Hello,

Our university group studies how robots share a laboratory with people. We need a mobile manipulator, meaning a self-driving base with a six-axis arm and a two-finger gripper, for ourselves and partner labs: about 20 a year. We write the control software down to the current in each arm motor, so the arm's drives can't be closed boxes.

The base is to be rated for 100 kg on top, everything included. The arm carries 5 kg at its wrist, which leaves 4 kg in the gripper, with parts up to 75 mm wide. It picks from benches 750 to 900 mm high, gripper straight down, 500 mm in from the edge, while the base stands 50 mm off the bench. Neither part nor arm may fall if the power fails.

Please stay within 1000 x 650 mm on the floor and 150 kg. With its arm folded the robot must turn on the spot in a 1.2 m aisle. It should drive at 1.2 m/s, cross cable covers 10 mm high and do two hours of mixed work on a charge. It stays indoors, in dry rooms with smooth floors. People walk all round it, so it must notice them from every side. A stop pressed on the base or at the operator's screen must stop everything.

The tool flange follows ISO 9409-1-50-4-M6. The arm's foot must also fit our calibration plates: four M8 threads and two 8 mm dowels, all on a 132 mm circle. Base and upper part are often worked on in different labs, so they must separate without cutting a wire.

This is a premium instrument, and we would rather pay for easy repair than save on it. You build special machines in small lots. There is no budget for steel moulding tools, and your deburring tumbler takes small pieces only.

The designer's answer:

## What bench and aisle decide

With the gripper open and straight down, the fingertips hang 82 + 160 = 242 mm under wrist 2's axis. On a 900 mm bench that axis is 1,142 mm above the floor. The arm stands 205 mm behind the carrier's front edge, so it must reach 205 + 50 + 500 = 755 mm from its own axis.

| Choice | Taken | Rejected |
|---|---|---|
| Arm height | On a frame 915 high, shoulder at 1,016: √(817² − 126²) + 95 = 902 mm | On the deck, shoulder at 453: √(817² − 689²) + 95 = 534 mm, too short |
| Drive axle | In the middle: the corners sweep a 1,021 mm circle | On the rear castor line, 302 back: about 1,570 mm, too wide for the aisle |
| Drive wheels | Sprung | Rigid: front castors on a 10 mm cover lift them almost 6 mm off the floor |
| Arm | Own joints with open drive boards | Finished arm with closed drives: rules out current control |
| Cabinets | Two, back to back | One of the same length: six units are 450 wide, and a fan at each end leaves 419 |
| Scanners | Two, in opposite corners | One: its 270° leave a quarter blind |

## Keeping two driven tyres on the floor

Four castors carry the load. Each drive wheel hangs on a trailing carrier, pivoted 150 mm ahead of the axle. The spring is 57 mm shorter than free: 57 × 2.6 N/mm × 222/150 = 219 N at the tyre. The drive's own weight adds about 55 N.

The pivot lies 95 mm above the floor, so each newton of forward pull adds 95/150 = 0.63 N of tyre load. In reverse it takes the same away. That is the price of a simple swing arm.

At 230 rpm a 125 mm wheel runs 1.5 m/s. Two motors at 8 N m pull 2 × 8/0.0625 = 256 N.

## Not tipping over its own arm

I estimate 8.4 kg for the upper arm, 3 kg for the forearm and 2.7 kg for the wrist. Stretched level, with 4 kg in a 1 kg gripper that points outward too, the moment at the shoulder is 18 + 19 + 24 + 51 = 112 N m.

Sideways, the nearest support is a castor turned inward, 220 − 38 = 182 mm from the middle. About it the arm tips with 112 − 34 = 78 N m. The other 115 kg hold with 115 × 9.81 × 0.182 = 205 N m. But the far drive wheel pushes up with 274 N × 0.405 m = 111 N m, and the near one gives back only 11. That leaves 27 N m, so with the arm stretched sideways, moves must be slow. Forwards, over front castors turned back to 302 − 38 = 264 mm, the other 115 kg hold with 298 N m. The drive wheels take 2 × 274 × 0.264 = 145 of them and the arm 112 − 4 = 108, which leaves 45. Slowness doesn't help against someone leaning on the arm, so before release the arm safety unit must also hold it to a shorter reach, sideways and forwards, one that withstands such a push and a sudden stop. That costs working room, and it doesn't leave the 755 mm of a pick. There the arm takes 85 − 4 = 81 N m, which leaves 298 − 145 − 81 = 72. With the arm's brakes in, 72/0.731 = 98 N on the gripper, 755 − 24 = 731 mm ahead of the castors, tip the robot, and someone who leans on it can press harder. So castors set farther forward, or ballast, must be worked out first, and the limit with them.

## Six joints from two sets of parts

Large joints serve base, shoulder and elbow; small ones serve the wrists. Each holds a frameless motor, a 101:1 strain wave reducer with a crossed roller bearing, two encoders, a brake and a drive board.

| Axis | Worst holding torque, N m | Rated / peak |
|---|---|---|
| Base | none on a level floor | 67 / 150 |
| Shoulder | 112 | 67 / 150 |
| Elbow | 50 | 67 / 150 |
| Wrist 1, load level with its axis | 13 (4 kg at 0.25 m, plus hand and wrist) | 7.8 / 28 |
| Wrist 2 | 11 | 7.8 / 28 |
| Wrist 3 | small, load near its axis | 7.8 / 28 |

At 75% efficiency the shoulder motor must give 112/(101 × 0.75) = 1.48 N m, a little over its rated 1.4. Stretched poses with full payload are therefore for short moves.

In the brake, a sprung pin drops into a six-armed star on the motor shaft. The star is clamped between linings and slips at 180 N × 0.3 × 2 × 15 mm × 101 = 164 N m, above the peak torque, so a sudden stop spares the reducer. Before the pin meets an arm, a joint can sag up to 60/101 = 0.6°.

The upper arm is an 86 × 3 mm tube. At 150 N m it sees 150,000/15,700 = 10 MPa.

## A hand that holds without power

One motor turns a single-start worm between two bronze sectors of a 44-tooth wheel. The lead angle is 3.3°, so the worm holds by itself while flank friction stays above about 0.055. At 35% efficiency each finger gets 0.5 × 44 × 0.35/2 = 3.9 N m, or 68 N over its 57 mm links. Holding 4 kg at friction 0.5 takes 39 N. The peak gives about 230 N.

Two thrust bearings take the worm's push both ways, so the motor takes none. Each finger is a parallelogram. A sprung knee lets it wrap round a part that blocks its inner link.

## Seeing people, and stopping

The scanners look out through a slit 187 to 211 mm above the floor. Bumpers end at 185, and leads cross the slit's height only between the scanners, where both are blind. Two depth cameras and four ultrasonic sensors watch the front.

Either stop button opens two channels. The motors brake, and within 0.5 s the wheel contactors, the arm's 48 V and the brake line drop.

## Wires through turning joints

Three leads pass from board to board through hollow shafts, with tube bores of 16 and 8 mm. The gripper draws 6.5 A at peak, and the connector at the wrist gives 0.6 A, so the gripper has its own lead, strapped outside the arm. Its loops allow half a turn each way.

A 24 V, 40 Ah battery feeds the carrier directly and the cabinets through an inverter.

## Pieces for 20 robots a year

| Pieces | Material | Process, and what it asks |
|---|---|---|
| Chassis plate, walls, lugs | S235 | Laser-cut and welded; flat parts |
| Cabinet sheets, battery tray | DC01 | Laser-cut and bent |
| Cover, skirts | ABS | Vacuum formed on cheap moulds; 3° draft |
| Frame | 6063-T6 profile | Sawn; posts and upper rails tapped in the core hole |
| Wheel carriers, palms, links, fingers | 6061-T6 | Milled; bores in one set-up where they must be parallel |
| Joint housings, elbow bend | A356 | Sand cast round one core, seats bored |
| Arm tubes and their ends | 6061-T6 | Sawn and turned, bonded, clocked by dowels |
| Output hubs; motor shafts | 7075-T6; C45 | Turned |
| Caps, grilles, bumpers, pendant shells | PA12 | Nylon powder printing; no tools |
| Worm; sectors | 42CrMo4; phosphor bronze | Turned, hardened and ground; milled |

Deck, chassis plate and side walls, battery tray, cabinet sheets, door rims, posts and rails are too large for the tumbler and are deburred by hand.

Bought: reducers, motors, bearings, encoders, castors, scanners, cameras, battery, supplies, computers, screen, connectors.

## Building it, and taking it apart

1. Weld and coat the chassis; fit drives, castors and battery.
2. Add electronics and scanners, then skirts and cover.
3. Build frame and cabinets on the deck. Four M10 screws hold it on the chassis posts, and three plugs join it to the carrier.
4. Bolt down the arm's foot alone, while its screws are open from above. Then plug in the arm and secure it with radial screws under a rubber band.
5. Fit gripper, lead and pendant.

Each joint's board lies under a cap with three screws.

## Check against the brief

| Target | Verdict |
|---|---|
| 1000 x 650 mm | Met: 890 x 582, over the pendant's stop button; up to 2 × (220 + 38 + 62.5) = 641 wide where castors turn outward |
| 150 kg | Met on estimate: 130 kg, to be weighed |
| 100 kg on the base | Castors met at rest: even with nothing on the drive wheels, each castor bears (70 + 100)/4 = 43 kg of its rated 100. Turned outward, its wheel stands 113 mm outside the side wall and bends the 5 mm chassis plate, taken 85 wide like the castor's own, with 417 × 113/354 = 133 of 235 MPa. The side wall ends 37 mm short of the castor's middle, so the peak stress beside the load post must still be worked out, as must the shock at a cover under full load. The upper works take about 60 |
| 5 kg at wrist, 4 kg in gripper | Met, but for short moves only in the worst poses: there shoulder and two wrists exceed their rated torque and stay below the peak. Even a 4 kg pick 500 mm deep takes about 85 N m at the shoulder. Stretched sideways, only 27 N m are left against tipping, forwards 45 |
| 500 mm into the bench | Missed: the arm is long enough, 902 − 255 = 647 at 900 mm high and more at 750, but a limit that withstands someone leaning on the arm doesn't leave the 755 mm of reach |
| Parts 75 mm wide | Met: 85 |
| Nothing falls | Standing arm met, with up to 0.6° of sag a joint; a moving arm's stop without power and the greased worm's hold are to be tested |
| Turn in a 1.2 m aisle | Met: 1,021 mm. Folded as drawn, the arm stays inside: its farthest point, the lead's loop at the elbow, lies about 500 mm from the middle |
| 1.2 m/s | Met: 1.5 |
| 10 mm covers | Forwards to be tested: the drive wheels need friction of about 0.65 at the edge, so take a run-up. In reverse from a standstill with full load: missed. Drive software with the covers on its map could turn the robot round and take them forwards, but it isn't in the model yet. That needs a free circle of 1,021 mm and a run-up before each cover, so the buyer must be asked; otherwise the wheel carriers need a lower pivot |
| Two hours | To be tested: 960 Wh allow 480 W on average; all rated loads together (63 A) last 38 minutes |
| People on every side | Met at slit height; table tops are seen only in front |
| Common stop | Met by the circuit for base and arm; that the safety unit also stops the gripper is to be tested |
| Tool flange, calibration plates | Flange met: four M6 on 50 mm; its locating hole is reamed to 6 H7 and stays free. The gripper brings its own dowel, pressed into the coupling; pressed into the flange, it would bar every tool that has no hole for it. The foot has four 8.5 mm holes for M8 and two of 8.05 for the dowels, all on 132 mm, each dowel 45° from the next screw. The brief gives no angles, so the plates' drawing must be asked for |
| Separation | Met: three plugs, four screws; needs a hoist |
| Open arm drives | Own boards, none bought closed; their circuit and firmware, open down to the motor current, aren't in the model yet and must be designed |
| Easy repair | Boards met: three cap screws, three spacers and the plugs free one. The stators are glued in, so how a motor comes out without its housing must be worked out |
| Cost | Not costed |

The main change due before release isn't in the model yet: castors farther forward or ballast against tipping, with the arm's limit to a shorter reach that goes with them.

Three more weak spots remain. The arm's end stops are in software only, which the buyer writes; before release each joint needs a hard stop, or its limit must go into the arm safety unit, to save the harness. While the gripper's lead is plugged in, each axis is held to half a turn. The gripper motor's 0.5 N m at 600 rpm are 31.4 W against 30 W nominal, in a can of 35 × 27 mm, so a real unit must be tried before ordering.

design.py (build123d, millimetres) builds the pieces and their assembly, and ends with product, the parts list, where each made piece names the folder of its shop programs. Its other words: bodies: what moves as one, the first standing still; joins: how the copies of a body hold; joints: a tree, each at 0 in the pose drawn; stops: copies that meet at the end of a range; loops: pins that close a linkage; couples: gears, screws, belts and cables; rolls: how it runs on the floor; springs: their two ends; cables: drawn only; order: each copy with the way it comes from, and how far; show: about six seconds of the product at work; along: threaded on before the wire is fixed; yearly: how many are made in a year; spec: the ratings, loads, sizes and flows of such a product; drives: what moves each axis; tools: tool points with their payload. Part 1 of 5:

FILE: design.py
"""Mobile manipulator: a 100 kg carrier, a frame with two cabinets, a 5 kg six-axis arm and a two-finger gripper."""
from collections import defaultdict
from functools import cache
from math import asin, atan2, cos, degrees, dist, hypot, pi, radians, sin, sqrt, tan
from types import SimpleNamespace as Sizes

from build123d import *


# ---- Carrier: the front looks toward -y
BASE_L, BASE_W, BASE_H, GROUND_GAP = 890, 580, 352, 50
COVER = Sizes(l=880, w=570, corner=55, low=212, shoulder=311, step=331, top=343.5, top_l=798, top_w=488, edge=9, wall=3.3, draft=3,
              hip=80, blend=6)  # the shoulder is rounded wider than the wall, so its crease dips at the corners
WINDOW = Sizes(x=43, z=282, w=46, h=26)
SKIRT = Sizes(top=180, ledge=145, low=54, depth=35, wall=3, draft=3, edge=6)
SIDE_SKIRT = Sizes(half=352, waist=212, foot=188, arch=60, lug=150, out=BASE_W / 2, notch=(-400, -338, 22))
END_SKIRT = Sizes(half=216, waist=132, foot=108, arch=30, lug=70, out=BASE_L / 2, notch=(184, 250, 12))  # notch: from, to and the depth left beside a scanner
EYE_X, EYE_Z, EYE_D = (-162, -134, 134, 162), 164, 12
LUG = Sizes(w=60, reach=52, drop=50, t=3, screw=39)
DIFFUSER = [(3, 0), (8, 0), (8, 2.4), (22, 2.4), (22, 0), (50, 0), (50, 2.4), (22, 4), (2, 4), (0, 2), (0, 0.5)]  # flat, to stay under the scanners' slit
CORNER_SCREWS, GUARD_FLOOR = [(236, 368), (230, 392)], 5
GUARD_FLUTES, GUARD_FLUTE_D = (90, 102, 168, 180), 8  # round the corner; they leave an upright rib on each side of the scanner
SCANNER = Sizes(x=225, y=380, low=161, d=94, top=303, back=55, w=84, screws=(240, 285), feet=60)  # 5 clear of the cover all round
SLIT = Sizes(low=187, top=211)  # the scanners' window; pieces and leads cross these heights only in the blind rectangle between the two scanners
CORNER_TOP = SLIT.low - 2  # of bumpers and scanner guards
CHASSIS = Sizes(z=155, t=5, w=548, l=690, nose_w=500, nose_l=818, wall=3, wall_top=330)
CHASSIS_TOP = CHASSIS.z + CHASSIS.t
LOAD_POST = Sizes(x=145, y=280, d=30, neck=20)
SHELF = Sizes(w=170, front=426, z=265, camera_y=414)
SERVICE = Sizes(z=252, y=392, w=56, d=48, h=50, ear=6, hole=44)  # isolator and charge socket, behind two holes in the cover's rear
WHEEL_D, WHEEL_W, TRACK, RIM_D, AXLE_D = 125, 40, 445, 105, 17
CASTOR = Sizes(x=220, y=302, trail=38, tread=37, plate=(100, 85), holes=(80, 60))
SWING = Sizes(x=178, t=20, pivot_y=-150, pivot_z=95, stop=40, pin=12, stop_d=21, bush=14, lug=6, droop=7, rise=6)  # the tyre drops 18 and rises 16
SPRING = Sizes(y=72, seat=75, plate=2, outer=30, wire=2.8, coils=12, free=133)  # 2.6 N/mm: 220 N at the tyre, 150 N on a 20 sill
MOTOR_SCREWS = [(-26, 50), (26, 50), (-26, 110), (26, 110)]  # y and z
BATTERY = Sizes(l=308, w=215, h=80, y=240)
TRAY = Sizes(w=224, flange=24, t=2, lip=20, screw_y=(-135, -30, 135), strap_y=-90)
WELL_Y, WELL_D = 50, 60  # cable way through the chassis plate
BULKHEAD_WINDOWS = [(-100, 100, 30, 90), (-100, 100, 118, 152)]  # from and to, across and above the chassis plate
BATTERY_WAYS = Sizes(x=(-22, -64, WINDOW.x), z=264, d=12)  # through the bulkhead: to and from the isolator, and from the charge socket
PANEL = Sizes(w=210, t=3, low=318, end=362, y=330, gap=2)  # the carrier's buttons and sockets, in a window of cover and deck
PANEL_X = Sizes(stop=-78, supply=-10, link=28, network=58, power=86)
# Round connectors. The socket: thread, length behind the panel, flange; the thread that joins the two: size, pitch, depth; the plug
M8_PLUG = Sizes(thread=10, pitch=0.75, tail=12, flange=(13, 3), mate=(8, 1, 7), d=10, length=19)
M12_PLUG = Sizes(thread=16, pitch=1.5, tail=15, flange=(20, 4), mate=(12, 1, 9), d=15, length=45)
M23_PLUG = Sizes(thread=20, pitch=1.5, tail=12, flange=(27, 14), mate=(23, 1, 10), d=27, length=55)
POWER_PLUG = Sizes(thread=28, pitch=1.5, tail=22, flange=(36, 12), mate=(28, 1.5, 9), d=34, length=50)
UNITS = {  # length between the ears, width, height, place on the chassis plate
    "Carrier computer": (180, 130, 55, [Pos(0, -190)]),
    "Motor controller": (140, 110, 35, [Pos(0, -55)]),
    "Contactor": (60, 45, 70, [Pos(x, WELL_Y) * Rot(0, 0, 90) for x in (-90, 90)]),
    "Power unit": (160, 90, 30, [Pos(0, 170)]),
    "Safety controller": (120, 66, 90, [Pos(190, -30) * Rot(0, 0, 90)]),
    "Carrier router": (110, 66, 30, [Pos(-190, -30) * Rot(0, 0, 90)]),
    "Gyro": (30, 30, 12, [Pos(-190, 150) * Rot(0, 0, 90)]),
}
EAR, TAPE = 8, 0.2
TIGHT = 0.02  # a hole for a pressed dowel or bush is so much under size
EDGE_BREAK = 0.3  # on the machined edges that a hand meets

# ---- Frame, cabinets and pendant
DECK = Sizes(l=800, w=490, t=8)
PROFILE, FRAME_L, FRAME_W, FRAME_TOP = 30, 640, 470, 915  # 30 x 30 profile, slot 8
POST_X, POST_Y = (FRAME_W - PROFILE) / 2, (FRAME_L - PROFILE) / 2
POST_LENGTH, LONG_RAIL, CROSS_RAIL = FRAME_TOP - BASE_H, FRAME_L - 2 * PROFILE, FRAME_W - 2 * PROFILE
SLOT_LIP, KEY_HOLE = 2.2, 7  # an end screw's head bears behind the lips, and is tightened through the key hole
BRACKET = Sizes(leg=28, w=28, t=4, hole=18)
BOX = Sizes(w=475, d=215, h=311, t=1.5, door=14, gap=5, seam_x=-12, y=25, feet=115, foot_x=170)
PORT_Y, PORTS = 180, Sizes(well=(0, 40), main=(112, 20), outside=(60, 16), link=(-115, 16))  # x and size of the cable ways in a cabinet's floor
RIM = Sizes(w=16, relief=4, mitre=0.25)  # mitred return flanges round a cabinet's opening, and a flat frame on its door
KEEPER = Sizes(w=30, h=40, tongue=30)  # a tab of the rim, which the lock's tongue catches behind
DOOR_SEAL = Sizes(w=8, t=7, inset=5)  # drawn free; the two rims squeeze it by 29% to the door's gap
COVER_PLATE = Sizes(w=125, h=85, t=0.8, drop=122)  # under the control cabinet's front grille
ADAPTER_LEAD = Sizes(d=6.5, x=-26, clips=(520, 630, 740))
VENT = Sizes(size=132, t=8, y=88, z=192, bore=115, screws=105, fan=25, guard=1.6)
HANDLE = Sizes(span=145, y=106, high=42, seat=7)
BOX_FOOT = Sizes(l=170, w=30, t=3, y=105, screws=120)
FOOT_FIXING = Sizes(hole=7.5, sink=13, deep=4, shank=8.7)  # M6 screws from counterbores under the deck into clinch nuts in the feet
BAY_X, BAY_Y = (-120, -45, 45, 120), (40, 120)  # screws of the units in a cabinet
EARTH = Sizes(x=-205, supply_y=160, bond_y=195, door_z=100, lug=18, bow=75, deck=(-120, 75))  # bow: the slack of a door's lead
LOCK_X, LOCK_Z, HINGE_Z, DOOR_SWINGS = 190, 155, (50, 261), (102, 164.2)  # each door opens until it meets a post
HINGE = Sizes(d=9, half=25, pin=5, groove=4, clip=0.7, clip_z=25.2)
PENDANT = Sizes(w=320, h=260, corner=20, back=30, front=14, wall=3, y=50, z=645, hooks=160, hook_z=70, lift=16)
PENDANT_FLUTES = Sizes(count=4, pitch=55, d=12, deep=1.5, high=18)  # on each side
SCREEN = Sizes(w=250, h=190, x=-15)
SCREEN_RIM, SCREEN_TAPE = 6, 0.8  # foam tape on the rim lets the shell grow past the glass when warm
STOP_AT, POWER_AT = (135, 28), (135, 85)

# ---- Arm
UPPER_ARM, FOREARM, SHOULDER_Z, WRIST_OFFSET, TOOL_OFFSET = 425, 392.3, 89.2, 109.2, 82.3
POSE = (-4, -18, 97, -11, 90, 135)  # J1 to J6
JOINT_RANGE = 360  # each way; with the elbow past about 160 the wrist meets the shoulder
ARM_FOOT = Sizes(d=149, t=11.5, circle=132, hole=8.5, dowels=132, cable=10)
RAIL_PITCH = 94
ARM_Y = -240
ARM_PLATE = Sizes(w=150, t=12, screw_y=22, dowel=9)
JOINT_GAP, SLIDE_RING_T, BAND_T, GASKET_T, GASKET_GAP, BOARD_T = 1.7, 1.5, 1, 3, 2, 1.6
CAP_SEAT, CAP_BEAD = 2.5, (0.8, 4)  # depth of the seats of a cap's screws; how far its bead stands out, and its height
BAND_GRIP = 0.4  # a band is so much tighter than its seat, a side
# Sockets that a hub or tube end plugs into: outside, bore, depth and radial screws
LARGE_SOCKET = Sizes(od=112, bore=100, depth=11, m=4, count=8, screw=12)
ELBOW_SOCKET = Sizes(od=92, bore=80, depth=11, m=4, count=8, screw=12)
SMALL_SOCKET = Sizes(od=74, bore=64, depth=9, m=3, count=6, screw=10)
# Joints: z runs from the mouth of the socket that takes the output toward the cap, x along the branch
LARGE = Sizes(
    name="Large", socket=LARGE_SOCKET, d=118, wall=4, branch_z=66, branch_x=70, rim=112, slant=12, cap_edge=8, cap_taper=4,
    gear=Sizes(od=110, flange=9, circle=102, count=12, m=4, screw=16, body=90, face=2, seat=23, end=50.5, ledge=37,
               out=76, out_circle=57, out_count=12, out_screw=12, bore=29, shaft=35, cup=63, teeth=9, input_bearing=(47, 7),
               hub=42, hub_end=56.5, hub_circle=35.5, hub_m=3, hub_screw=20, hub_count=6),
    motor=Sizes(od=85, bore=63, rotor=51, z=62, stack=13, coil=5.5, rim=2.2, lead=4.5, slot=(35, 12, 18)),  # slot: radius, width, length
    shaft=25, shaft_bore=20.5, groove=23.9, clip=1.2, tube=19, tube_end=18, tube_bore=16, bearing=37, bearing_z=83, bearing_w=7, race=28.8,
    floor=92, sleeve=48, room=90, way=(49.5, 10, 18), disc=41, wheel_h=12, solenoid=14, solenoid_m=12, pin=4, pin_r=28.5, star_t=2,
    clutch=35, washer=1, spring_h=2.5, key=4, magnet=38, guide=Sizes(od=20, flange=26, t=1, length=3), mouth=15,
    post_r=45, posts=(30, 6), board=100, plug_r=39, tabs=Sizes(inlet=-35, outlet=21, y=(5.5, -5.5, -15.5), reach=21), core=2.6)
SMALL = Sizes(
    name="Small", socket=SMALL_SOCKET, d=76, wall=3.5, branch_z=47.5, branch_x=47.2, rim=82.5, slant=8, cap_edge=6, cap_taper=2,
    gear=Sizes(od=70, flange=7, circle=64, count=8, m=3, screw=12, body=54, face=1.5, seat=20.5, end=46.5, ledge=30,
               out=45, out_circle=34, out_count=8, out_screw=10, bore=14, shaft=17, cup=35.5, teeth=6.5, input_bearing=(26, 5),
               hub=27, hub_end=53, hub_circle=21, hub_m=2.5, hub_screw=16, hub_count=4),
    motor=Sizes(od=50, bore=35, rotor=26, z=56, stack=8, coil=4, rim=1.6, lead=3, slot=(20.5, 6, 16)),
    shaft=15, shaft_bore=12, groove=14.3, clip=1, tube=11, tube_end=10, tube_bore=8, bearing=24, bearing_z=69.5, bearing_w=5, race=17.9,
    floor=76, sleeve=29.5, room=56, way=(31, 6, 14), disc=30, wheel_h=5, solenoid=12, solenoid_m=10, pin=3, pin_r=21.5, star_t=1.5,
    clutch=22, washer=0.5, spring_h=1.6, key=3, magnet=24, guide=Sizes(od=11, flange=15, t=0.5, length=2.6), mouth=7.5,
    post_r=28, posts=(20, 6), board=64, plug_r=27, tabs=Sizes(inlet=-21, outlet=9.5, y=(1.5, -7, -16), reach=14), core=2)
POST_ANGLES, SOLENOID_ANGLE, READER_ANGLE, LEAD_ANGLE, STAR_ARMS, BRAKE_STROKE = (60, 180, 300), 140, 240, 90, 6, 2.5
THERMISTOR_ANGLE = 40  # of its plug on the drive board
DISC_TOP, READER = 2, Sizes(out=5.5, lap=3.5, gap=0.8, h=5)  # over the floor; the reflective head laps over the code disc's tracks, with this gap
TAP_RUN_OUT = 3.5  # of the solenoid's thread, behind the bulkhead
SEAL_W, LINING_T, MAGNET_T, MAGNET_HUB = 3, 0.5, 3, 3
FLOAT, SLIP_FIT = 1, 0.02  # the rear bearing's outer ring slides in its seat, with this room for a wave washer behind it
MOUTH = Sizes(h=1.6, recess=0.7, edge=0.8)  # the ring on a board that the harness bends over
BOARD_NOTCH = (3, 12)  # depth and width, for the harness to the next joint
FOOT_H = SHOULDER_Z - LARGE.branch_z
ELBOW_BRANCH_X = 76
UPPER_TUBE = Sizes(d=86, wall=3, flange=8, circle=101, count=10, pilot=91, pin_angle=0)
FORE_TUBE = Sizes(d=75, wall=2.5, pin_angle=180)
COLLAR, LAP, LAP_PIN = 3, 22, 3  # a tube end's collar, its bonded length, and the dowel that clocks it
BEND_X, BEND_WALL = 125, 4.5
BEND_DROP = LARGE.branch_x - (WRIST_OFFSET - SMALL.branch_z - SMALL.branch_x)
BEND_ROWS = [(56, -11, -56, -11), (56.5, -13, -50, -42), (58, -14.5, -28, -75), (62, -15.5, 8, -94),  # inner x, z and outer x, z
             (72, -16, 48, -98), (92, -16.5, 88, -96), (116, -17, 116, -94)]
BEND_PLUG = Sizes(x=-23.5, z=-76.8, angle=220, hole=10, head=13, t=1.5, seat=16)  # flush in the outside of the bend
UPPER_TUBE_L = UPPER_ARM - LARGE.branch_x - ELBOW_BRANCH_X - UPPER_TUBE.flange - COLLAR
FORE_TUBE_L = FOREARM - BEND_X - SMALL.branch_x - 2 * COLLAR
TOOL = Sizes(d=75, face=63, nose=6.5, circle=50, recess=31.5, room=60, floor=21, holes=11.5, plug_z=16, shoulder=1, h=TOOL_OFFSET - SMALL.branch_z)  # ISO 9409-1-50-4-M6
STRAP_W = 12

# ---- Gripper: x across the fingers, z from the coupling's floor toward the tips
GRIP = Sizes(d=75, coupling=11, pilot=71, base=34, lid=5, room=54, palm=15, slot=7.2, stroke=85, swing=48, wrap=30)  # the pads meet 2 degrees before the swing's end
LAMP_ANGLE, DRIVE_PIN_R, STOP_PIN_R = 135, 12, 10
KNEE_SPRING = Sizes(coil=6.2, wire=1.2, length=7.2, turns=3)  # full turns; 4.3 N mm a degree: 86 N mm on the stop, 215 with the knee open
KNUCKLE_AT, KNEE_AT, OUTER_AT, INNER_AT = (30.6, 55), (62, 51), (68.2, 98), (12.7, 61.5)
FINGER_AT = (INNER_AT[0] + OUTER_AT[0] - KNUCKLE_AT[0], INNER_AT[1] + OUTER_AT[1] - KNUCKLE_AT[1])
PALM = [(31, GRIP.base), (37.5, 46, 6), (37.5, 61, 6), (22, 77, 6)]
GEAR_ROOM = [(24, 25), (24, 44, 4), (45, 44), (45, 77), (31.3, 65.3), (21.4, 75.5, 4.5), (7, 75.5, 3.2)]  # packed with grease, and open only round the knuckles
OUTER_FORKS, INNER_FORKS, FORK_R = [(14.5, 19), (14.3, 14)], [(2 * GRIP.palm + 0.3, 28), (14.3, 12)], 3.2  # gap, and depth behind the pin
PALM_EDGE, LINK_EDGE, LINK_HOLES, LINK_HOLE_D, PALM_PAD = 1.5, 0.6, (23, 33), 3.5, 34
LINK_STEP = Sizes(x=38, deep=2.5)  # an inner link is narrower from here to the finger
PAD = Sizes(w=22, h=37.5, z=111.5, t=1.5, tip=5, screws=(115.5, 122.5), bevel=2.5, bevel_angle=30)
WORM = Sizes(module=1, teeth=44, width=8, length=20, hub=12, hub_z=40, shaft=6, backlash=0.06, span=4, thrust=5, play=0.1)
WORM_KEY = Sizes(w=2, length=14, z=44, seat=1.2, way=1)  # DIN 6885 A; its depth in shaft and worm
THRUST_SEAT = Sizes(boss=17, top=36, d=14.05, bore=7, pilot=14, pilot_deep=3.2)  # on the base's lid, over the motor's pilot
WORM_BUSH = Sizes(od=8, flange=12, t=1, length=6)


# ======== Sketches and features
ADD, CUT = Mode.ADD, Mode.SUBTRACT
ABOVE, BELOW = (Align.CENTER, Align.CENTER, Align.MIN), (Align.CENTER, Align.CENTER, Align.MAX)
HERE, FLIP = Location(), Rot(180, 0, 0)
TO_X, FROM_X, TO_Y, FROM_Y = Rot(0, 90, 0), Rot(0, -90, 0), Rot(-90, 0, 0), Rot(90, 0, 0)
CLEARANCE = {2.5: 2.9, 3: 3.4, 4: 4.5, 5: 5.5, 6: 6.6, 8: 9, 10: 11}
PITCH = {2: 0.4, 2.5: 0.45, 3: 0.5, 4: 0.7, 5: 0.8, 6: 1, 8: 1.25, 10: 1.5}
CORNERS = [(1, 1), (-1, 1), (-1, -1), (1, -1)]


def spin(angle):
    return Rot(0, 0, angle)


def polar(r, angle):
    return r * cos(radians(angle)), r * sin(radians(angle))


def circle_of(d, count, z=0.0, start=None):
    """Places on a bolt circle, half a step off x unless start is given."""
    first = 180 / count if start is None else start
    return [Pos(*polar(d / 2, first + 360 * k / count), z) for k in range(count)]


def outline(points, plane=Plane.XY):
    """A polygon; a corner's third number is its radius."""
    with BuildSketch(plane) as sketch:
        Polygon(*[p[:2] for p in points], align=None)
        for u, v, radius in (p for p in points if len(p) == 3):
            fillet(sketch.vertices().sort_by_distance((u, v, 0))[0], radius)
    return sketch.sketch


def both_sides(points):
    return points + [(-p[0], *p[1:]) for p in reversed(points)]


def prism(points, low, high, plane=Plane.XY, mode=ADD):
    extrude(outline(points, plane.offset(low)), high - low, dir=plane.z_dir, mode=mode)


def block(x0, x1, y0, y1, z0, z1, corner=0.0, mode=ADD):
    prism([(x, y, corner) if corner else (x, y) for x, y in ((x0, y0), (x1, y0), (x1, y1), (x0, y1))], z0, z1, mode=mode)


def rod(d, z0, z1, at=HERE, mode=ADD):
    with Locations(at * Pos(0, 0, z0)):
        Cylinder(d / 2, z1 - z0, align=ABOVE, mode=mode)


def turned(points, mode=ADD, at=HERE):
    """Revolves a profile of (diameter, z); a corner's third number is its chamfer."""
    flat, profile = [Vector(p[0] / 2, p[1]) for p in points], []
    for k, (p, v) in enumerate(zip(points, flat)):
        near = (flat[k - 1], flat[(k + 1) % len(flat)])
        profile += [v + (n - v).normalized() * p[2] for n in near] if len(p) == 3 else [v]
    body = revolve(outline([(v.X, v.Y) for v in profile], Plane.XZ), Axis.Z, mode=Mode.PRIVATE)
    add(body.moved(at), mode=mode)


def drill(places, d, depth):
    """Holes that go down from their places."""
    with Locations(*places):
        Cylinder(d / 2, depth, align=BELOW, mode=CUT)


def counterbore(places, m, depth, above):
    """Holes for cap screws whose heads bear at the places."""
    drill(places, CLEARANCE[m], depth)
    drill([p * Pos(0, 0, above) for p in places], {3: 6, 4: 8, 5: 10, 6: 11}[m], above)


def countersink(places, m, depth, sunk=0.0):
    """Holes for ISO 10642 screws whose head tops lie at the places, sunk under the surface."""
    drill(places, CLEARANCE[m], depth)
    wide = 1.12 * m + sunk
    with Locations(*[p * Pos(0, 0, sunk) for p in places]):
        Cone(m / 2, wide, wide - m / 2, align=BELOW, mode=CUT)


def lead_in(places, d, size=0.4):
    """Chamfers the mouths of holes that go down from their places."""
    with Locations(*places):
        Cone(d / 2 - size, d / 2 + size, 2 * size, align=BELOW, mode=CUT)


def pin_holes(points, d, low, high, size=0.4):
    """Reamed holes through a flat piece, with a lead-in on both faces."""
    drill([Pos(*p, high) for p in points], d, high - low)
    lead_in([at for p in points for at in (Pos(*p, high), Pos(*p, low) * FLIP)], d, size)


def folded(points, t):
    """The section of a bent sheet along this middle line, with square bends of inner radius t."""
    line, left, right = [Vector(*p) for p in points], [], []
    ways = [(b - a).normalized() for a, b in zip(line, line[1:])]
    for p, a, b in zip(line, ways[:1] + ways, ways + ways[-1:]):
        turn = round(a.cross(b).Z)
        out = Vector(-a.Y - b.Y, a.X + b.X) * (t / 2 if turn else t / 4)
        left.append(((p + out).X, (p + out).Y, *([t * (3 - turn) / 2] if turn else [])))
        right.append(((p - out).X, (p - out).Y, *([t * (3 + turn) / 2] if turn else [])))
    return left + right[::-1]


def ring(od, bore, z0, z1):
    with BuildPart() as part:
        rod(od, z0, z1)
        rod(bore, z0, z1, mode=CUT)
    return part.part


def hexagon(flats, z0, z1, mode=ADD):
    prism([polar(flats / sqrt(3), 60 * k) for k in range(6)], z0, z1, mode=mode)


def threads(places, m, depth, male=False, pitch=None):
    """The threads of a bought unit, down from their places."""
    return [{"male": male, "d": m, "pitch": pitch or PITCH[m], "from": list(p.position), "to": list((p * Pos(0, 0, -depth)).position)} for p in places]


# ======== Standard parts
def shank(m, length):
    return [(0, -length), (m, -length, 0.1 * m)]


@cache
def make_cap_screw(m, length):
    head, key = {2.5: (4.5, 2), 3: (5.5, 2.5), 4: (7, 3), 5: (8.5, 4), 6: (10, 5), 8: (13, 6)}[m]
    with BuildPart() as screw:
        turned([*shank(m, length), (m, 0), (head, 0), (head, m, 0.08 * m), (0, m)])
        hexagon(key, 0.45 * m, m, CUT)
    return screw.part


@cache
def make_button_screw(m, length):
    head, key = {3: (5.7, 2), 4: (7.6, 2.5), 5: (9.5, 3), 6: (10.5, 4), 8: (14, 5), 10: (17.5, 6)}[m]
    high = 0.55 * m
    with BuildPart() as screw:
        turned([*shank(m, length), (m, 0), (head, 0), (head, 0.2 * high), (0.8 * head, 0.65 * high), (0.48 * head, high), (0, high)])
        hexagon(key, 0.4 * high, high, CUT)
    return screw.part


@cache
def make_countersunk_screw(m, length):
    with BuildPart() as screw:
        turned([*shank(m, length), (m, -0.62 * m), (2.24 * m, 0), (0, 0)])
        hexagon({3: 2, 4: 2.5, 6: 4, 8: 5}[m], -0.44 * m, 0, CUT)
    return screw.part


@cache
def make_tapping_screw(d, length):
    with BuildPart() as screw:
        turned([(0, -length), (0.3 * d, -length), (d, 0.8 * d - length), (d, 0), (1.9 * d, 0), (1.9 * d, 0.83 * d, 0.33 * d), (0, 0.83 * d)])
        hexagon(0.6 * d, 0.4 * d, d, CUT)
    return screw.part


def make_set_screw(m, length):
    with BuildPart() as screw:
        turned([*shank(m, length), (m, 0), (0, 0)])
        hexagon(m / 2, -0.4 * m, 0, CUT)
    return screw.part


def make_stud(m, length):
    with BuildPart() as stud:
        turned([(0, 0), (m, 0), (m, length, 0.1 * m), (0, length)])
    return stud.part


def make_clinch_nut():
    with BuildPart() as nut:
        turned([(6, -0.9), (FOOT_FIXING.shank, -0.9), (FOOT_FIXING.shank, 0), (11, 0), (11, 4), (6, 4)])
    return nut.part


@cache
def make_locking_nut(m):
    flats, body, high = {4: (7, 3.2, 5), 5: (8, 4.7, 6.2), 8: (13, 6.8, 9.2)}[m]
    with BuildPart() as nut:
        hexagon(flats, 0, body)
        rod(0.92 * flats, body, high)
        rod(m, 0, high, mode=CUT)
    return nut.part


@cache
def make_dowel(d, length):
    with BuildPart() as pin:
        turned([(0, 0), (d, 0, 0.1 * d), (d, length, 0.1 * d), (0, length)])
    return pin.part


@cache
def make_standoff(length):
    with BuildPart() as post:
        hexagon(5, 0, length)
        rod(3, -5.5, 0)
        drill([Pos(0, 0, length)], 3, 5)
    return post.part


def e_clip(groove, outside, t):
    with BuildPart() as clip:
        add(ring(outside, groove, 0, t))
        block(0, outside, -0.42 * groove, 0.42 * groove, 0, t, mode=CUT)
    return clip.part


def wave_spring(outside, bore, t, high):
    """Three waves, drawn 0.2 into what they press."""
    with BuildPart() as spring:
        for start in (0, 120, 240):
            for angle in range(start, start + 121, 15):
                z = (high + 0.2 - t) * sin(radians(1.5 * angle)) ** 2 + t / 2 - 0.2
                with BuildSketch(Plane.XZ.rotated((0, 0, angle))), Locations(((outside + bore) / 4, z)):
                    Rectangle((outside - bore) / 2, t)
            loft()
    return spring.part


def circlip(groove, outside, t):
    with BuildPart() as clip:
        add(ring(outside, groove, 0, t))
        block(0, outside, -1, 1, 0, t, mode=CUT)
    return clip.part


# ======== Carrier: chassis
LOAD_POSTS = [Pos(sx * LOAD_POST.x, sy * LOAD_POST.y) for sx, sy in CORNERS]
CASTORS = [Pos(sx * CASTOR.x, sy * CASTOR.y, CHASSIS.z) for sx, sy in CORNERS]
CASTOR_BOLTS = [Pos(sx * CASTOR.holes[0] / 2, sy * CASTOR.holes[1] / 2) for sx, sy in CORNERS]
SKIRTS = [(s, spin(a) * Pos(0, -s.out) * FROM_Y) for s, a in ((END_SKIRT, 0), (SIDE_SKIRT, 90), (END_SKIRT, 180), (SIDE_SKIRT, 270))]
SCANNERS = [spin(a) * Pos(SCANNER.x, -SCANNER.y) * spin(45) for a in (0, 180)]  # +y looks into the carrier
SCANNER_FEET = [Pos(x, SCANNER.back + 20, CHASSIS_TOP + 3) for x in (-SCANNER.feet / 2, SCANNER.feet / 2)]
SCANNER_SCREWS = [Pos(0, SCANNER.back, z) * TO_Y for z in SCANNER.screws]
TRAY_SCREWS = [Pos(sx * (TRAY.w / 2 + 14), y, CHASSIS.z - TRAY.t) * FLIP for sx in (-1, 1) for y in TRAY.screw_y]
STRAP_Z = GROUND_GAP + TRAY.t + BATTERY.h
STRAP_SCREWS = [Pos(0, TRAY.strap_y, STRAP_Z + 11) * turn * Pos(0, 0, TRAY.w / 2) for turn in (TO_X, FROM_X)]
CAMERA_SCREWS = [Pos(x, 0) * FLIP for x in (-22, 22)]
SERVICE_SCREWS = [Pos(sx * (SERVICE.w / 2 + SERVICE.ear), 0, 3) for sx in (-1, 1)]
SERVICE_Z = SERVICE.z + CHASSIS.wall + SERVICE.h / 2
SWING_PINS = [(SWING.pivot_y, SWING.pivot_z), (SWING.pivot_y + SWING.stop, SWING.pivot_z)]
STOP_HOLE = Pos(*SWING_PINS[0]) * spin((SWING.droop - SWING.rise) / 2) * Pos(SWING.stop, 0)
BULKHEADS = [Pos(0, sy * LOAD_POST.y, CHASSIS_TOP) * FROM_Y for sy in (1, -1)]
BATTERY_HOLES = [Pos(x, BATTERY_WAYS.z - CHASSIS_TOP, CHASSIS.wall / 2) for x in BATTERY_WAYS.x]
PANEL_FRONT = LOAD_POST.y + CHASSIS.wall / 2
PANEL_WINDOW = [(-PANEL.w / 2 - PANEL.gap, PANEL_FRONT - PANEL.gap), (PANEL.w / 2 + PANEL.gap, PANEL.end + PANEL.gap)]
PANEL_PARTS = [("Stop button", "Stop button nut", PANEL_X.stop, 22), ("Power button", "Power button nut", PANEL_X.power, 16),
               ("Supply socket", "Supply socket nut", PANEL_X.supply, POWER_PLUG.thread),
               *[("Signal socket", "Counter nut M16", x, M12_PLUG.thread) for x in (PANEL_X.link, PANEL_X.network)]]


def ears(length):
    return [Pos(sx * (length / 2 + EAR), 0, 3) for sx in (-1, 1)]


def skirt_lugs(skirt, at):
    """Where a skirt's two lugs lie under the chassis plate; +y looks inward, +z down."""
    return [at * Pos(x, CHASSIS.z, -SKIRT.wall) * TO_Y * Rot(0, 180, 0) for x in (-skirt.lug, skirt.lug)]


def make_chassis_plate():
    c, top = CHASSIS, lambda places: [Pos(p.position.X, p.position.Y, CHASSIS.t) for p in places]
    with BuildPart() as plate:
        block(-c.w / 2, c.w / 2, -c.l / 2, c.l / 2, 0, c.t, 5)
        block(-c.nose_w / 2, c.nose_w / 2, -c.nose_l / 2, c.nose_l / 2, 0, c.t, 20)
        drill(top([Pos(0, WELL_Y)]), WELL_D, c.t)
        drill(top([at * bolt for at in CASTORS for bolt in CASTOR_BOLTS]), CLEARANCE[8], c.t)
        drill(top(LOAD_POSTS), LOAD_POST.neck + 0.3, c.t)
        drill(top([Pos(sx * (SWING.x + SWING.t / 2), SPRING.y) for sx in (-1, 1)]), 8, c.t)
        drill(top([Pos(0, BATTERY.y) * p for p in TRAY_SCREWS]), 5, c.t)
        drill(top([lug * Pos(0, LUG.screw) for s in SKIRTS for lug in skirt_lugs(*s)]), 5, c.t)
        drill(top([Pos(-s * x, s * y) for s in (-1, 1) for x, y in CORNER_SCREWS]), 5, c.t)
        drill(top([Pos(s * x, s * y) for s in (-1, 1) for x, y in CORNER_SCREWS]), 6, c.t)
        drill(top([at * p for at in SCANNERS for p in SCANNER_FEET]), 4, c.t)
        drill(top([at * p for length, _, _, places in UNITS.values() for at in places for p in ears(length)]), 4, c.t)
    return plate.part


def chassis_wall(half, windows, holes=()):
    high = CHASSIS.wall_top - CHASSIS_TOP
    with BuildPart() as wall:
        block(LOAD_POST.d / 2 - half, half - LOAD_POST.d / 2, 0, high, -CHASSIS.wall / 2, CHASSIS.wall / 2)
        for x0, x1, y0, y1 in windows:
            block(x0, x1, y0, y1, -CHASSIS.wall, CHASSIS.wall, 12, CUT)
        if holes:
            drill(holes, BATTERY_WAYS.d, CHASSIS.wall)
    return wall.part


def make_side_wall():
    return chassis_wall(LOAD_POST.y, [(x - 65, x + 65, 50, 150) for x in (-170, 0, 170)])


def make_bulkhead():
    return chassis_wall(LOAD_POST.x, BULKHEAD_WINDOWS, BATTERY_HOLES)


def make_edge_trim():
    """Lines a bulkhead's upper window."""
    (x0, x1, y0, y1), half = BULKHEAD_WINDOWS[1], CHASSIS.wall / 2
    with BuildPart() as trim:
        for grow, z0, z1, mode in ((0, -half, half, ADD), (2, half, half + 1, ADD), (2, -half - 1, -half, ADD), (-1, -half - 1, half + 1, CUT)):
            block(x0 - grow, x1 + grow, y0 - grow, y1 + grow, z0, z1, 12 + grow, mode)
    return trim.part


def make_interface_panel():
    p, y, z = PANEL, PANEL_FRONT + PANEL.t / 2, BASE_H - PANEL.t / 2
    with BuildPart() as panel:
        prism(folded([(y, p.low), (y, z), (p.end, z)], p.t), -p.w / 2, p.w / 2, Plane.YZ)
        for _, _, x, d in PANEL_PARTS:
            drill([Pos(x, p.y, BASE_H)], d + 0.3, p.t)
    return panel.part


def panel_window(z0, z1):
    (x0, y0), (x1, y1) = PANEL_WINDOW
    block(x0, x1, y0, y1, z0, z1, 4, CUT)


def make_load_post():
    p, top, seat = LOAD_POST, BASE_H - DECK.t - CHASSIS_TOP, COVER.top - COVER.wall - CHASSIS_TOP
    with BuildPart() as post:
        turned([(0, -3), (p.neck, -3, 0.5), (p.neck, 0), (p.d, 0), (p.d, seat, 0.5), (p.neck, seat), (p.neck, top, 0.5), (0, top)])
        drill([Pos(0, 0, top)], 10, 26)
    return post.part


def shelf(reach, screws_y, screws, d):
    with BuildPart() as plate:
        block(-SHELF.w / 2, SHELF.w / 2, -reach, -LOAD_POST.y - CHASSIS.wall / 2, 0, CHASSIS.wall)
        block(-40, 40, -365, -325, 0, CHASSIS.wall, 12, CUT)
        drill([Pos(sx * WINDOW.x, -screws_y) * p for sx in (-1, 1) for p in screws], d, CHASSIS.wall)
    return plate.part


def make_camera_shelf():
    return shelf(SHELF.front, SHELF.camera_y, CAMERA_SCREWS, CLEARANCE[4])


def make_service_shelf():
    return shelf(SERVICE.y + SERVICE.d / 2, SERVICE.y, SERVICE_SCREWS, 4)


def make_service_unit(knob):
    """The isolator with its knob, or the charge socket; the face looks toward -y."""
    s = SERVICE
    face = Pos(0, -s.d / 2, s.h / 2) * FROM_Y
    with BuildPart() as unit:
        block(-s.w / 2, s.w / 2, -s.d / 2, s.d / 2, 0, s.h, 3)
        block(-s.w / 2 - 2 * s.ear, s.w / 2 + 2 * s.ear, -10, 10, 0, 3, 3)
        rod(34, 0, 3 if knob else 14, face)
        if knob:
            with Locations(face):
                Box(8, 32, 14, align=ABOVE)
        else:
            drill([face * p for p in circle_of(14, 3, 14)], 5, 12)
        drill(SERVICE_SCREWS, CLEARANCE[4], 3)
    return unit.part


def make_pivot_lug():
    (y0, z), (y1, _) = SWING_PINS
    with BuildPart() as lug:
        prism([(y0 - 18, z - 18, 14), (y1 + 18, z - 18, 14), (y1 + 26, CHASSIS.z), (y0 - 26, CHASSIS.z)], -SWING.lug / 2, SWING.lug / 2)
        drill([Pos(*p, SWING.lug / 2) for p in SWING_PINS], SWING.pin + 0.3, SWING.lug)
    return lug.part


def make_battery_tray():
    t, x, low, top = TRAY.t, (TRAY.w - TRAY.t) / 2, GROUND_GAP + TRAY.t / 2, CHASSIS.z - TRAY.t / 2
    out, end, side = TRAY.w / 2 + TRAY.flange, BATTERY.l / 2 + t, BATTERY.l / 2 - 6
    with BuildPart() as tray:
        prism(folded([(-out, top), (-x, top), (-x, low), (x, low), (x, top), (out, top)], t), -side, side, Plane.XZ)
        prism(folded([(-end, low + TRAY.lip), (-end, low), (end, low), (end, low + TRAY.lip)], t), -80, 80, Plane.YZ)
        drill(TRAY_SCREWS, 6, t)
        drill(STRAP_SCREWS, CLEARANCE[4], t)
    return tray.part


def make_battery_strap():
    x, low = TRAY.w / 2 - 1.5 * TRAY.t, STRAP_Z + TRAY.t / 2
    with BuildPart() as strap:
        prism(folded([(-x, low + 17), (-x, low), (x, low), (x, low + 17)], TRAY.t), -TRAY.strap_y - 15, -TRAY.strap_y + 15, Plane.XZ)
        drill(STRAP_SCREWS, 5, 2 * TRAY.t)
    return strap.part


def make_battery():
    b = BATTERY
    with BuildPart() as pack:
        block(-b.w / 2, b.w / 2, -b.l / 2, b.l / 2, 0, b.h)
        chamfer(pack.edges(), 3)
        block(-25, 25, -b.l / 2 - 6, -b.l / 2, 35, 60)  # plug
    return pack.part


def make_unit(name):
    """A cased electric unit with two ears, cooling grooves and a row of terminals on top."""
    length, width, high, _ = UNITS[name]
    with BuildPart() as unit:
        block(-length / 2, length / 2, -width / 2, width / 2, 0, high - 4, 3)
        block(-length / 2 - 2 * EAR, length / 2 + 2 * EAR, -10, 10, 0, 3, 3)
        block(4 - length / 2, length / 2 - 4, -6, 6, high - 4, high)
        for y in range(14, int(width / 2) - 6, 10):
            for sy in (-1, 1):
                block(-length / 2, length / 2, sy * y - 2, sy * y + 2, high - 9, high, mode=CUT)
        drill(ears(length), CLEARANCE[4], 3)
    return unit.part


# ======== Carrier: wheels
def make_wheel_carrier(side=1):
    """Drawn lying: x is the carrier's y, y its height; the wheel is on the side given."""
    # Beside the tyre, carrier and gearbox reach 12 under the ground clearance
    (y0, z), (y1, _), half, nose = *SWING_PINS, SWING.t / 2, SPRING.y + SPRING.outer / 2 + 2
    out = HERE if side > 0 else FLIP
    with BuildPart() as carrier:
        prism([(y0 - 18, z + 18, 16), (y0 - 18, z - 18, 16), (y1 + 10, z - 18, 20), (-40, 38, 12), (40, 38, 10), (nose, SPRING.seat - 19, 8),
               (nose, SPRING.seat, 1), (38, SPRING.seat, 9), (38, 124, 10), (-40, 124, 20), (y1 + 10, z + 18, 20)], -half, half)
        pin_holes([(y0, z)], SWING.bush - TIGHT, -half, half, 0.5)
        drill([STOP_HOLE * Pos(0, 0, half)], SWING.stop_d, SWING.t)
        pin_holes([(0, WHEEL_D / 2)], 32, -half, half, 0.5)
        counterbore([Pos(*p) * out * Pos(0, 0, half - 7) for p in MOTOR_SCREWS], 6, SWING.t - 7, 7)
        drill([Pos(SPRING.y, SPRING.seat) * TO_Y], 8, 8)
    return carrier.part


def make_left_carrier():
    return make_wheel_carrier(1)


def make_right_carrier():
    return make_wheel_carrier(-1)


PIN_GRIP = SWING.t + 3 + 2 * SWING.lug  # over the carrier, its bushes' flanges, 1 of play and the lugs


def make_carrier_bush():
    with BuildPart() as bush:
        turned([(SWING.pin, -8), (SWING.bush, -8, 0.4), (SWING.bush, 0), (20, 0), (20, 1), (SWING.pin, 1, 0.5)])
    return bush.part


def make_carrier_pin():
    d, z = SWING.pin - 0.05, -PIN_GRIP - 0.3
    with BuildPart() as pin:
        turned([(0, 3), (18, 3, 0.5), (18, 0), (d, 0), (d, z), (9, z), (9, z - 1.15), (d, z - 1.15), (d, z - 4, 0.8), (0, z - 4)])
    return pin.part


def make_spring_peg():
    s, spigot = SPRING, SPRING.outer - 2 * SPRING.wire - 1.4
    with BuildPart() as peg:
        turned([(0, -3.8), (8.04, -3.8, 0.4), (8.04, 0), (s.outer + 1, 0, 0.3), (s.outer + 1, s.plate, 0.3), (spigot, s.plate), (spigot, 7, 1.5), (0, 7)])
    return peg.part


SPRING_FITTED = CHASSIS.z - SPRING.seat - 2 * SPRING.plate


def make_wheel_spring():
    return ring(SPRING.outer, SPRING.outer - 2 * SPRING.wire, 0, SPRING_FITTED)


GEARBOX_SCREWS = [Pos(y, z - WHEEL_D / 2) for y, z in MOTOR_SCREWS]
WHEEL_Z = (TRACK - WHEEL_W) / 2 - SWING.x  # the wheel's inner face, from the gearbox
HUB_L = 30


def make_gear_motor():
    with BuildPart() as motor:
        block(-38, 38, -24, 72, -40, 0, 16)
        rod(70, -140, -40, Pos(0, 36))
        rod(56, -168, -140, Pos(0, 36))  # brake and encoder
        rod(31.95, 0, 5)
        rod(22.1, -20, 5, mode=CUT)
        drill(GEARBOX_SCREWS, 6, 15)
    return motor.part


def key_outline():
    return [(WHEEL_Z + 4, -2.5, 2.4), (WHEEL_Z + 26, -2.5, 2.4), (WHEEL_Z + 26, 2.5, 2.4), (WHEEL_Z + 4, 2.5, 2.4)]


def make_gear_motor_shaft():
    end = WHEEL_Z + HUB_L - 0.5
    with BuildPart() as shaft:
        turned([(0, -20), (22, -20), (22, WHEEL_Z), (AXLE_D - 0.02, WHEEL_Z), (AXLE_D - 0.02, end, 0.5), (0, end)])
        prism(key_outline(), AXLE_D / 2 - 3, AXLE_D, Plane.ZX, CUT)
        drill([Pos(0, 0, end)], 6, 14)
    return shaft.part


def make_wheel_key():
    with BuildPart() as key:
        prism(key_outline(), AXLE_D / 2 - 3, AXLE_D / 2 + 2, Plane.ZX)
    return key.part


def make_wheel_hub():
    with BuildPart() as hub:
        turned([(AXLE_D, 0, 0.5), (RIM_D, 0, 0.5), (RIM_D, WHEEL_W, 0.5), (RIM_D - 14, WHEEL_W), (RIM_D - 24, HUB_L), (AXLE_D, HUB_L, 0.5)])
        block(0, AXLE_D / 2 + 2.3, -2.5, 2.5, 0, HUB_L, mode=CUT)  # DIN 6885 keyway
    return hub.part


def make_tyre():
    with BuildPart() as tyre:
        turned([(RIM_D + 0.1, 0), (WHEEL_D, 0, 3), (WHEEL_D, WHEEL_W, 3), (RIM_D + 0.1, WHEEL_W)])
    return tyre.part


CASTOR_AXLE = Pos(0, CASTOR.trail, WHEEL_D / 2 - CHASSIS.z) * TO_X


def make_castor_plate():
    x, y = CASTOR.plate[0] / 2, CASTOR.plate[1] / 2
    with BuildPart() as plate:
        block(-x, x, -y, y, -3, 0, 8)
        turned([(0, -3), (64, -3), (64, -8), (16, -8), (16, -17.1), (30, -17.1), (30, -20), (0, -20)])
        drill(CASTOR_BOLTS, CLEARANCE[8], 3)
    return plate.part


def make_castor_fork():
    y, z = CASTOR.trail, WHEEL_D / 2 - CHASSIS.z
    with BuildPart() as fork:
        rod(64, -17, -8.1)
        for x in (-25, 22):
            prism([(-20, -14), (20, -14), (y + 6, -45, 30), (y + 16, z - 13, 11), (y - 10, z - 13, 11), (-20, -35, 20)], x, x + 3, Plane.YZ)
        rod(10, -25, 25, CASTOR_AXLE)
        for x in (-29, 25):
            rod(17, x, x + 4, CASTOR_AXLE)
        rod(16.1, -17, -8, mode=CUT)
    return fork.part


def make_castor_wheel():
    w = CASTOR.tread / 2
    half = [(10.1, 21.9), (30, 21.9), (36, 10), (84, 10), (90, w), (98, w), (100, w - 1), (102, w), (WHEEL_D, w, 6)]
    with BuildPart() as wheel:
        turned(half + [(p[0], -p[1], *p[2:]) for p in reversed(half)])
    return wheel.part


# ======== Carrier: covers, lights and sensors
def cover_body(inset=0.0, below=0.0):
    """The cover's outer form, or with inset the form of its inside."""
    c, lean = COVER, tan(radians(COVER.draft))
    inward = lambda z: (z - c.low) * lean
    shoulder, step = (c.shoulder, c.w - 2 * inward(c.shoulder), c.l - 2 * inward(c.shoulder), c.hip), (c.step, c.top_w + 6, c.top_l + 6, 18)
    eaves = [2 * a - b for a, b in zip(shoulder, step)]
    walls = [(z, c.w - 2 * inward(z), c.l - 2 * inward(z), c.corner - inward(z), 1, 0) for z in (c.low - below, BASE_H)]
    roof = [(c.low - below - 1, *eaves[1:], 0.6, 0), (*eaves, 0.6, 0.8), (*step, 0.88, 0.64), (c.top, c.top_w, c.top_l, 15, 0.8, 1)]
    with BuildPart() as form:
        for rows, mode in ((walls, ADD), (roof, Mode.INTERSECT)):
            for z, w, l, corner, across, down in rows:
                with BuildSketch(Plane.XY.offset(z - inset * down)):
                    RectangleRounded(w - 2 * inset * across, l - 2 * inset * across, corner - inset * across)
            loft(ruled=True, mode=mode)
        between = lambda low, high: form.edges().filter_by(lambda e: all(low + 1 < v.Z < high + 1 for v in e.vertices()))
        fillet(between(c.low, c.shoulder), c.edge - inset)
        fillet(between(c.step - c.wall - 1, c.step), c.blend + inset)
        fillet(between(c.step + c.blend, c.top), c.edge - inset)
    return form.part


def make_top_cover():
    with BuildPart() as cover:
        add(cover_body())
        add(cover_body(COVER.wall, 1), mode=CUT)
        drill([p * Pos(0, 0, BASE_H) for p in LOAD_POSTS], LOAD_POST.neck + 1, 15)
        panel_window(COVER.step, BASE_H)
        drill([Pos(sx * WINDOW.x, COVER.l / 2, SERVICE_Z) * TO_Y for sx in (-1, 1)], SERVICE.hole, 12)
        with BuildSketch(Plane.XZ.offset(COVER.l / 2)):
            with Locations((-WINDOW.x, WINDOW.z), (WINDOW.x, WINDOW.z)):
                SlotOverall(WINDOW.w, WINDOW.h)
        extrude(amount=-12, mode=CUT)
    return cover.part


def make_camera_pane():
    with BuildPart() as pane:
        with BuildSketch():
            SlotOverall(WINDOW.w + 12, WINDOW.h + 12)
        extrude(amount=2)
    return pane.part


def skirt_body(s, inset=0.0, past=0.0):
    """A skirt's form: its face lies on z = 0 and y is the height above the floor."""
    k, lean = SKIRT, tan(radians(SKIRT.draft))
    edge = outline(both_sides([(s.foot, k.low, 12), (s.waist, k.ledge, s.arch), (s.half, k.ledge, 8), (s.half, k.top, 8)])).face()
    with BuildPart() as form:
        face = Face(edge.outer_wire().offset_2d(inset * (lean - 1))) if inset else edge
        extrude(face.moved(Pos(0, 0, -inset)), k.depth + past - inset, dir=(0, 0, -1))
        draft(form.faces().filter_by(lambda f: abs(f.normal_at().Z) < 0.5), Plane.XY.offset(-inset), k.draft)
        fillet(form.faces().sort_by(Axis.Z)[-1].edges(), k.edge - inset)
    return form.part


def skirt(s, eyes=()):
    with BuildPart() as shell:
        add(skirt_body(s))
        add(skirt_body(s, SKIRT.wall, 1), mode=CUT)
        block(*s.notch[:2], 0, COVER.low, -SKIRT.depth, -s.notch[2], mode=CUT)
        if eyes:
            drill([Pos(x, EYE_Z) for x in eyes], EYE_D, SKIRT.wall)
    return shell.part


def make_side_skirt():
    return skirt(SIDE_SKIRT)


def make_front_skirt():
    return skirt(END_SKIRT, EYE_X)


def make_rear_skirt():
    return skirt(END_SKIRT)


def make_skirt_lug():
    with BuildPart() as lug:
        prism(folded([(LUG.t / 2, LUG.drop), (LUG.t / 2, LUG.t / 2), (LUG.reach, LUG.t / 2)], LUG.t), -LUG.w / 2, LUG.w / 2, Plane.YZ)
        drill([Pos(0, LUG.screw, LUG.t)], 6, LUG.t)
    return lug.part


def diffuser(s):
    """An opal wedge along x with mitred ends; y looks inward."""
    half, wide = s.half - 4, max(y for y, _ in DIFFUSER)
    with BuildPart() as band:
        prism(DIFFUSER, -half, half, Plane.YZ)
        prism(both_sides([(half, 0), (half - wide, wide)]), 0, 20, mode=Mode.INTERSECT)
    return band.part


def make_side_diffuser():
    return diffuser(SIDE_SKIRT)


def make_end_diffuser():
    return diffuser(END_SKIRT)


def make_led_strip(s):
    with BuildPart() as strip:
        block(30 - s.half, s.half - 30, 10, 20, 0, 2)
    return strip.part


def corner_plan(sx, inset=0.0):
    """The corner between two skirts, on the +y end."""
    x0, y0, x1, y1 = END_SKIRT.half + 4, SIDE_SKIRT.half + 4, BASE_W / 2 - inset, BASE_L / 2 - inset
    return [(sx * x0, y0), (sx * x1, y0), (sx * x1, y1, COVER.corner - inset), (sx * x0, y1)]


def make_corner_bumper():
    with BuildPart() as bumper:
        prism(corner_plan(1), SKIRT.ledge, CORNER_TOP)
        fillet(bumper.faces().sort_by(Axis.Z)[-1].edges().sort_by(Axis((0, 0, 0), (1, 1, 0)))[-3:], SKIRT.edge)
        prism(corner_plan(1, 4), SKIRT.ledge, CORNER_TOP - 4, mode=CUT)
        for x, y in CORNER_SCREWS:
            rod(16, CHASSIS_TOP, CORNER_TOP - 4, Pos(x, y))
        drill([Pos(x, y, CHASSIS_TOP) * FLIP for x, y in CORNER_SCREWS], 6, 10)  # for heat-set inserts
    return bumper.part


def make_scanner_guard():
    at = Pos(-SCANNER.x, SCANNER.y)
    with BuildPart() as guard:
        prism(corner_plan(-1), CHASSIS.z - GUARD_FLOOR, CORNER_TOP)
        rod(SCANNER.d + 6, CHASSIS.z, COVER.low, at, CUT)
        with Locations(at * Pos(0, 0, CHASSIS.z) * spin(45)):
            Box(66, 200, 50, align=ABOVE, mode=CUT)
        corner = Pos(COVER.corner - BASE_W / 2, BASE_L / 2 - COVER.corner, COVER.low)
        drill([corner * Pos(*polar(COVER.corner + 1, a)) for a in GUARD_FLUTES], GUARD_FLUTE_D, COVER.low)
        drill([Pos(-x, y, CHASSIS.z) for x, y in CORNER_SCREWS], CLEARANCE[5], GUARD_FLOOR)
    return guard.part


def make_scanner():
    s = SCANNER
    with BuildPart() as scanner:
        turned([(0, s.low), (s.d, s.low, 3), (s.d, SLIT.low), (s.d - 6, SLIT.low), (s.d - 20, SLIT.top), (s.d, SLIT.top), (s.d, s.top, 6), (0, s.top)])
        block(-s.w / 2, s.w / 2, 0, s.back, SLIT.top + 4, s.top - 6, 4)
        drill(SCANNER_SCREWS, 5, 9)
    return scanner.part

def make_scanner_bracket():
    y, z = SCANNER.back + 1.5, CHASSIS_TOP + 1.5
    with BuildPart() as bracket:
        prism(folded([(y, SCANNER.top - 6), (y, z), (y + 28, z)], 3), -SCANNER.w / 2, SCANNER.w / 2, Plane.YZ)
        prism(both_sides([(14, z - 2), (14, z + 16, 6)]), -y - 30, 2 - y, Plane.XZ, CUT)  # arches over a castor's nut
        drill(SCANNER_FEET, 5, 3)
        drill([p * Pos(0, 0, 3) for p in SCANNER_SCREWS], 6, 3)
    return bracket.part


def make_depth_camera():
    with BuildPart() as camera:
        prism([(x * 36, 14 + z * 14, 8) for x, z in CORNERS], -12, 12, Plane.XZ)
        drill([Pos(x, -12, 14) * FROM_Y for x in (-13, 0, 13)], 9, 1)
        drill(CAMERA_SCREWS, 4, 7)
    return camera.part


def make_ultrasonic_sensor():
    with BuildPart() as eye:
        turned([(0, 0), (EYE_D - 0.2, 0, 0.5), (EYE_D - 0.2, -SKIRT.wall), (17, -SKIRT.wall), (17, -16), (0, -16)])
    return eye.part


# ======== Frame
POSTS = [Pos(sx * POST_X, sy * POST_Y) for sx, sy in CORNERS]
CABINETS = [Pos(BOX.seam_x, BOX.y, BASE_H + BOX.feet) * spin(a) * Pos(0, 2) for a in (-90, 90)]  # control, supply; +y looks out of the door
BOX_FEET = [Pos(0, BOX_FOOT.y) * spin(a) * Pos(BOX.foot_x, 0, -BOX.feet) for a in (0, 180)]
FOOT_SCREWS = [Pos(0, sy * BOX_FOOT.screws / 2) for sy in (-1, 1)]
CABINET_SCREWS = [box * foot * p for box in CABINETS for foot in BOX_FEET for p in FOOT_SCREWS]
POST_HOLES = [Pos(0, 0, POST_LENGTH - PROFILE / 2) * TO_X]
CROSS_RAIL_HOLES = [Pos(0, 0, (CROSS_RAIL + s * RAIL_PITCH) / 2) * TO_Y for s in (-1, 1)]
FOOT_BOLTS = circle_of(ARM_FOOT.circle, 4)
PLATE_SCREWS = [Pos(sx * RAIL_PITCH / 2, sy * ARM_PLATE.screw_y) for sx, sy in CORNERS]
FOOT_DOWELS = circle_of(ARM_FOOT.dowels, 2, start=0)
DECK_EARTH = Pos(*EARTH.deck, BASE_H - DECK.t) * spin(180)


def under_deck(places):
    return [Pos(p.position.X, p.position.Y) * FLIP for p in places]


def make_deck():
    with BuildPart() as deck:
        block(-DECK.w / 2, DECK.w / 2, -DECK.l / 2, DECK.l / 2, 0, DECK.t, 15)
        drill(under_deck(LOAD_POSTS), CLEARANCE[10], DECK.t)
        panel_window(0, DECK.t)
        countersink(under_deck(POSTS), 8, DECK.t)
        drill(under_deck(CABINET_SCREWS), FOOT_FIXING.hole, DECK.t)
        drill(under_deck(CABINET_SCREWS), FOOT_FIXING.sink, FOOT_FIXING.deep)
        drill(under_deck([DECK_EARTH]), 5, DECK.t)
    return deck.part


def profile_outline():
    h = PROFILE / 2
    side = both_sides([(h - 1, h), (4.1, h), (4.1, h - SLOT_LIP), (8.25, h - SLOT_LIP), (8.25, h - 5.2), (4.45, h - 9)])
    return [(x * c - y * s, x * s + y * c) for c, s in ((1, 0), (0, 1), (-1, 0), (0, -1)) for x, y in side]


def profile(length, tapped_ends, cross_holes=()):
    with BuildPart() as bar:
        prism(profile_outline(), 0, length)
        rod(6.8, 0, length, mode=CUT)
        drill([FLIP, Pos(0, 0, length)][:tapped_ends], 8, 26)
        if cross_holes:
            drill([p * Pos(0, 0, PROFILE / 2) for p in cross_holes], KEY_HOLE, PROFILE)
    return bar.part


def make_post():
    return profile(POST_LENGTH, 1, POST_HOLES)


def make_cross_rail():
    return profile(CROSS_RAIL, 2, CROSS_RAIL_HOLES)


def make_top_rail():
    return profile(LONG_RAIL, 2)


def make_bottom_rail():
    with BuildPart() as bar:
        prism(profile_outline(), 0, LONG_RAIL)
        rod(6.8, 0, LONG_RAIL, mode=CUT)
    return bar.part


BRACKET_SEATS = [Pos(BRACKET.hole, 0, 0), Pos(0, 0, BRACKET.hole) * TO_X]  # on the two profiles; x runs along the slot


def make_corner_bracket():
    b = BRACKET
    with BuildPart() as bracket:
        prism([(0, 0), (b.leg, 0), (b.leg, b.t), (b.t, b.leg), (0, b.leg)], -b.w / 2, b.w / 2, Plane.XZ)
        block(b.t, b.leg, 3 - b.w / 2, b.w / 2 - 3, b.t, b.leg, mode=CUT)
        drill([p * Pos(0, 0, b.t) for p in BRACKET_SEATS], CLEARANCE[6], b.t)
    return bracket.part


def make_slot_nut(m):
    """Its origin lies in the profile's face."""
    with BuildPart() as nut:
        prism(both_sides([(3.9, -1), (3.9, -SLOT_LIP), (6.8, -SLOT_LIP), (6.8, -5), (4.6, -7.5)]), -9, 9, Plane.YZ)
        drill([HERE], m, 8)
    return nut.part


def make_arm_plate():
    p, top = ARM_PLATE, Pos(0, 0, ARM_PLATE.t)
    with BuildPart() as plate:
        block(-p.w / 2, p.w / 2, -p.w / 2, p.w / 2, 0, p.t, 12)
        drill([top * h for h in FOOT_BOLTS], 8, p.t)
        countersink([top * h for h in PLATE_SCREWS], 8, p.t)
        dowels = [top * h for h in FOOT_DOWELS]
        drill(dowels, 8 - TIGHT, p.dowel)
        drill(dowels, 5, p.t)  # for a drift
        lead_in(dowels, 8 - TIGHT)
    return plate.part


def make_cable_tie():
    h = PROFILE / 2
    with BuildPart() as tie:
        prism(both_sides([(9, -h - 9.6), (h + 1, -h - 1), (h + 1, h + 1)]), 0, 5)
        prism(both_sides([(8, -h - 8.6), (h, -h), (h, h)]), 0, 5, mode=CUT)
    return tie.part


# ======== Cabinets: the back lies on y = 0, the floor's underside on z = 0
VENTS = [Pos(0, VENT.y, VENT.z) * spin(a) * FROM_Y * Pos(0, 0, BOX.w / 2) for a in (90, -90)]
VENT_SCREWS = [Pos(sx * VENT.screws / 2, sy * VENT.screws / 2) for sx, sy in CORNERS]
HANDLE_SCREWS = [Pos(sx * HANDLE.span / 2, 0) for sx in (-1, 1)]
DOOR_Y = BOX.d + BOX.gap + BOX.door
HINGES = [Pos(-BOX.w / 2, BOX.d + BOX.gap / 2, z) for z in HINGE_Z]
HINGE_PIN = Pos(-5, 0)
LOCK_AT, LOCK_DEPTH = Pos(LOCK_X, DOOR_Y, LOCK_Z) * TO_Y, BOX.door + BOX.gap + BOX.t
FLOOR_STUDS, DOOR_STUD = [Pos(EARTH.x, y) for y in (EARTH.supply_y, EARTH.bond_y)], Pos(EARTH.x, DOOR_Y, EARTH.door_z) * FROM_Y
PENDANT_AT = Pos(BOX.y - PENDANT.y, DOOR_Y, PENDANT.z - BASE_H - BOX.feet) * spin(180) * FROM_Y
HOOKS = [Pos(sx * PENDANT.hooks / 2, PENDANT.hook_z) for sx in (-1, 1)]
PENDANT_SCREWS = [Pos(sx * (PENDANT.w / 2 - 14), sy * (PENDANT.h / 2 - 14), PENDANT.back) for sx, sy in CORNERS]


def port(way):
    """Under a cabinet's floor, looking down."""
    return Pos(way[0], PORT_Y) * FLIP


MITRE = [(-1, RIM.relief), (RIM.relief - RIM.mitre, RIM.relief), (RIM.w + 1, RIM.w + 1 + RIM.mitre), (RIM.w + 1, -1), (-1, -1)]  # across and along a flange, from the corner


def mitre_rim(upright):
    """Cuts the ends of the two upright or the two level flanges of a rim."""
    for sx, sz in CORNERS:
        insets = [p if upright else p[::-1] for p in MITRE]
        prism([(sx * (BOX.w / 2 - x), BOX.h / 2 + sz * (BOX.h / 2 - z)) for x, z in insets], -BOX.d, 2 * BOX.t - BOX.d, Plane.XZ, CUT)


def make_cabinet_shell():
    x, t, front = (BOX.w - BOX.t) / 2, BOX.t, BOX.d - BOX.t / 2
    with BuildPart() as shell:
        prism(folded(both_sides([(RIM.w - BOX.w / 2, front), (-x, front), (-x, t / 2)]), t), t, BOX.h - t)
        mitre_rim(upright=True)
        root, tip, low, high = BOX.w / 2 - RIM.w, BOX.w / 2 - KEEPER.w, LOCK_Z - KEEPER.h / 2, LOCK_Z + KEEPER.h / 2
        prism([(root, low), (root, high), (tip, high, RIM.relief), (tip, low, RIM.relief)], -BOX.d, t - BOX.d, Plane.XZ)
        drill(VENTS, VENT.bore, t)
        drill([vent * p for vent in VENTS for p in VENT_SCREWS], CLEARANCE[4], t)
    return shell.part
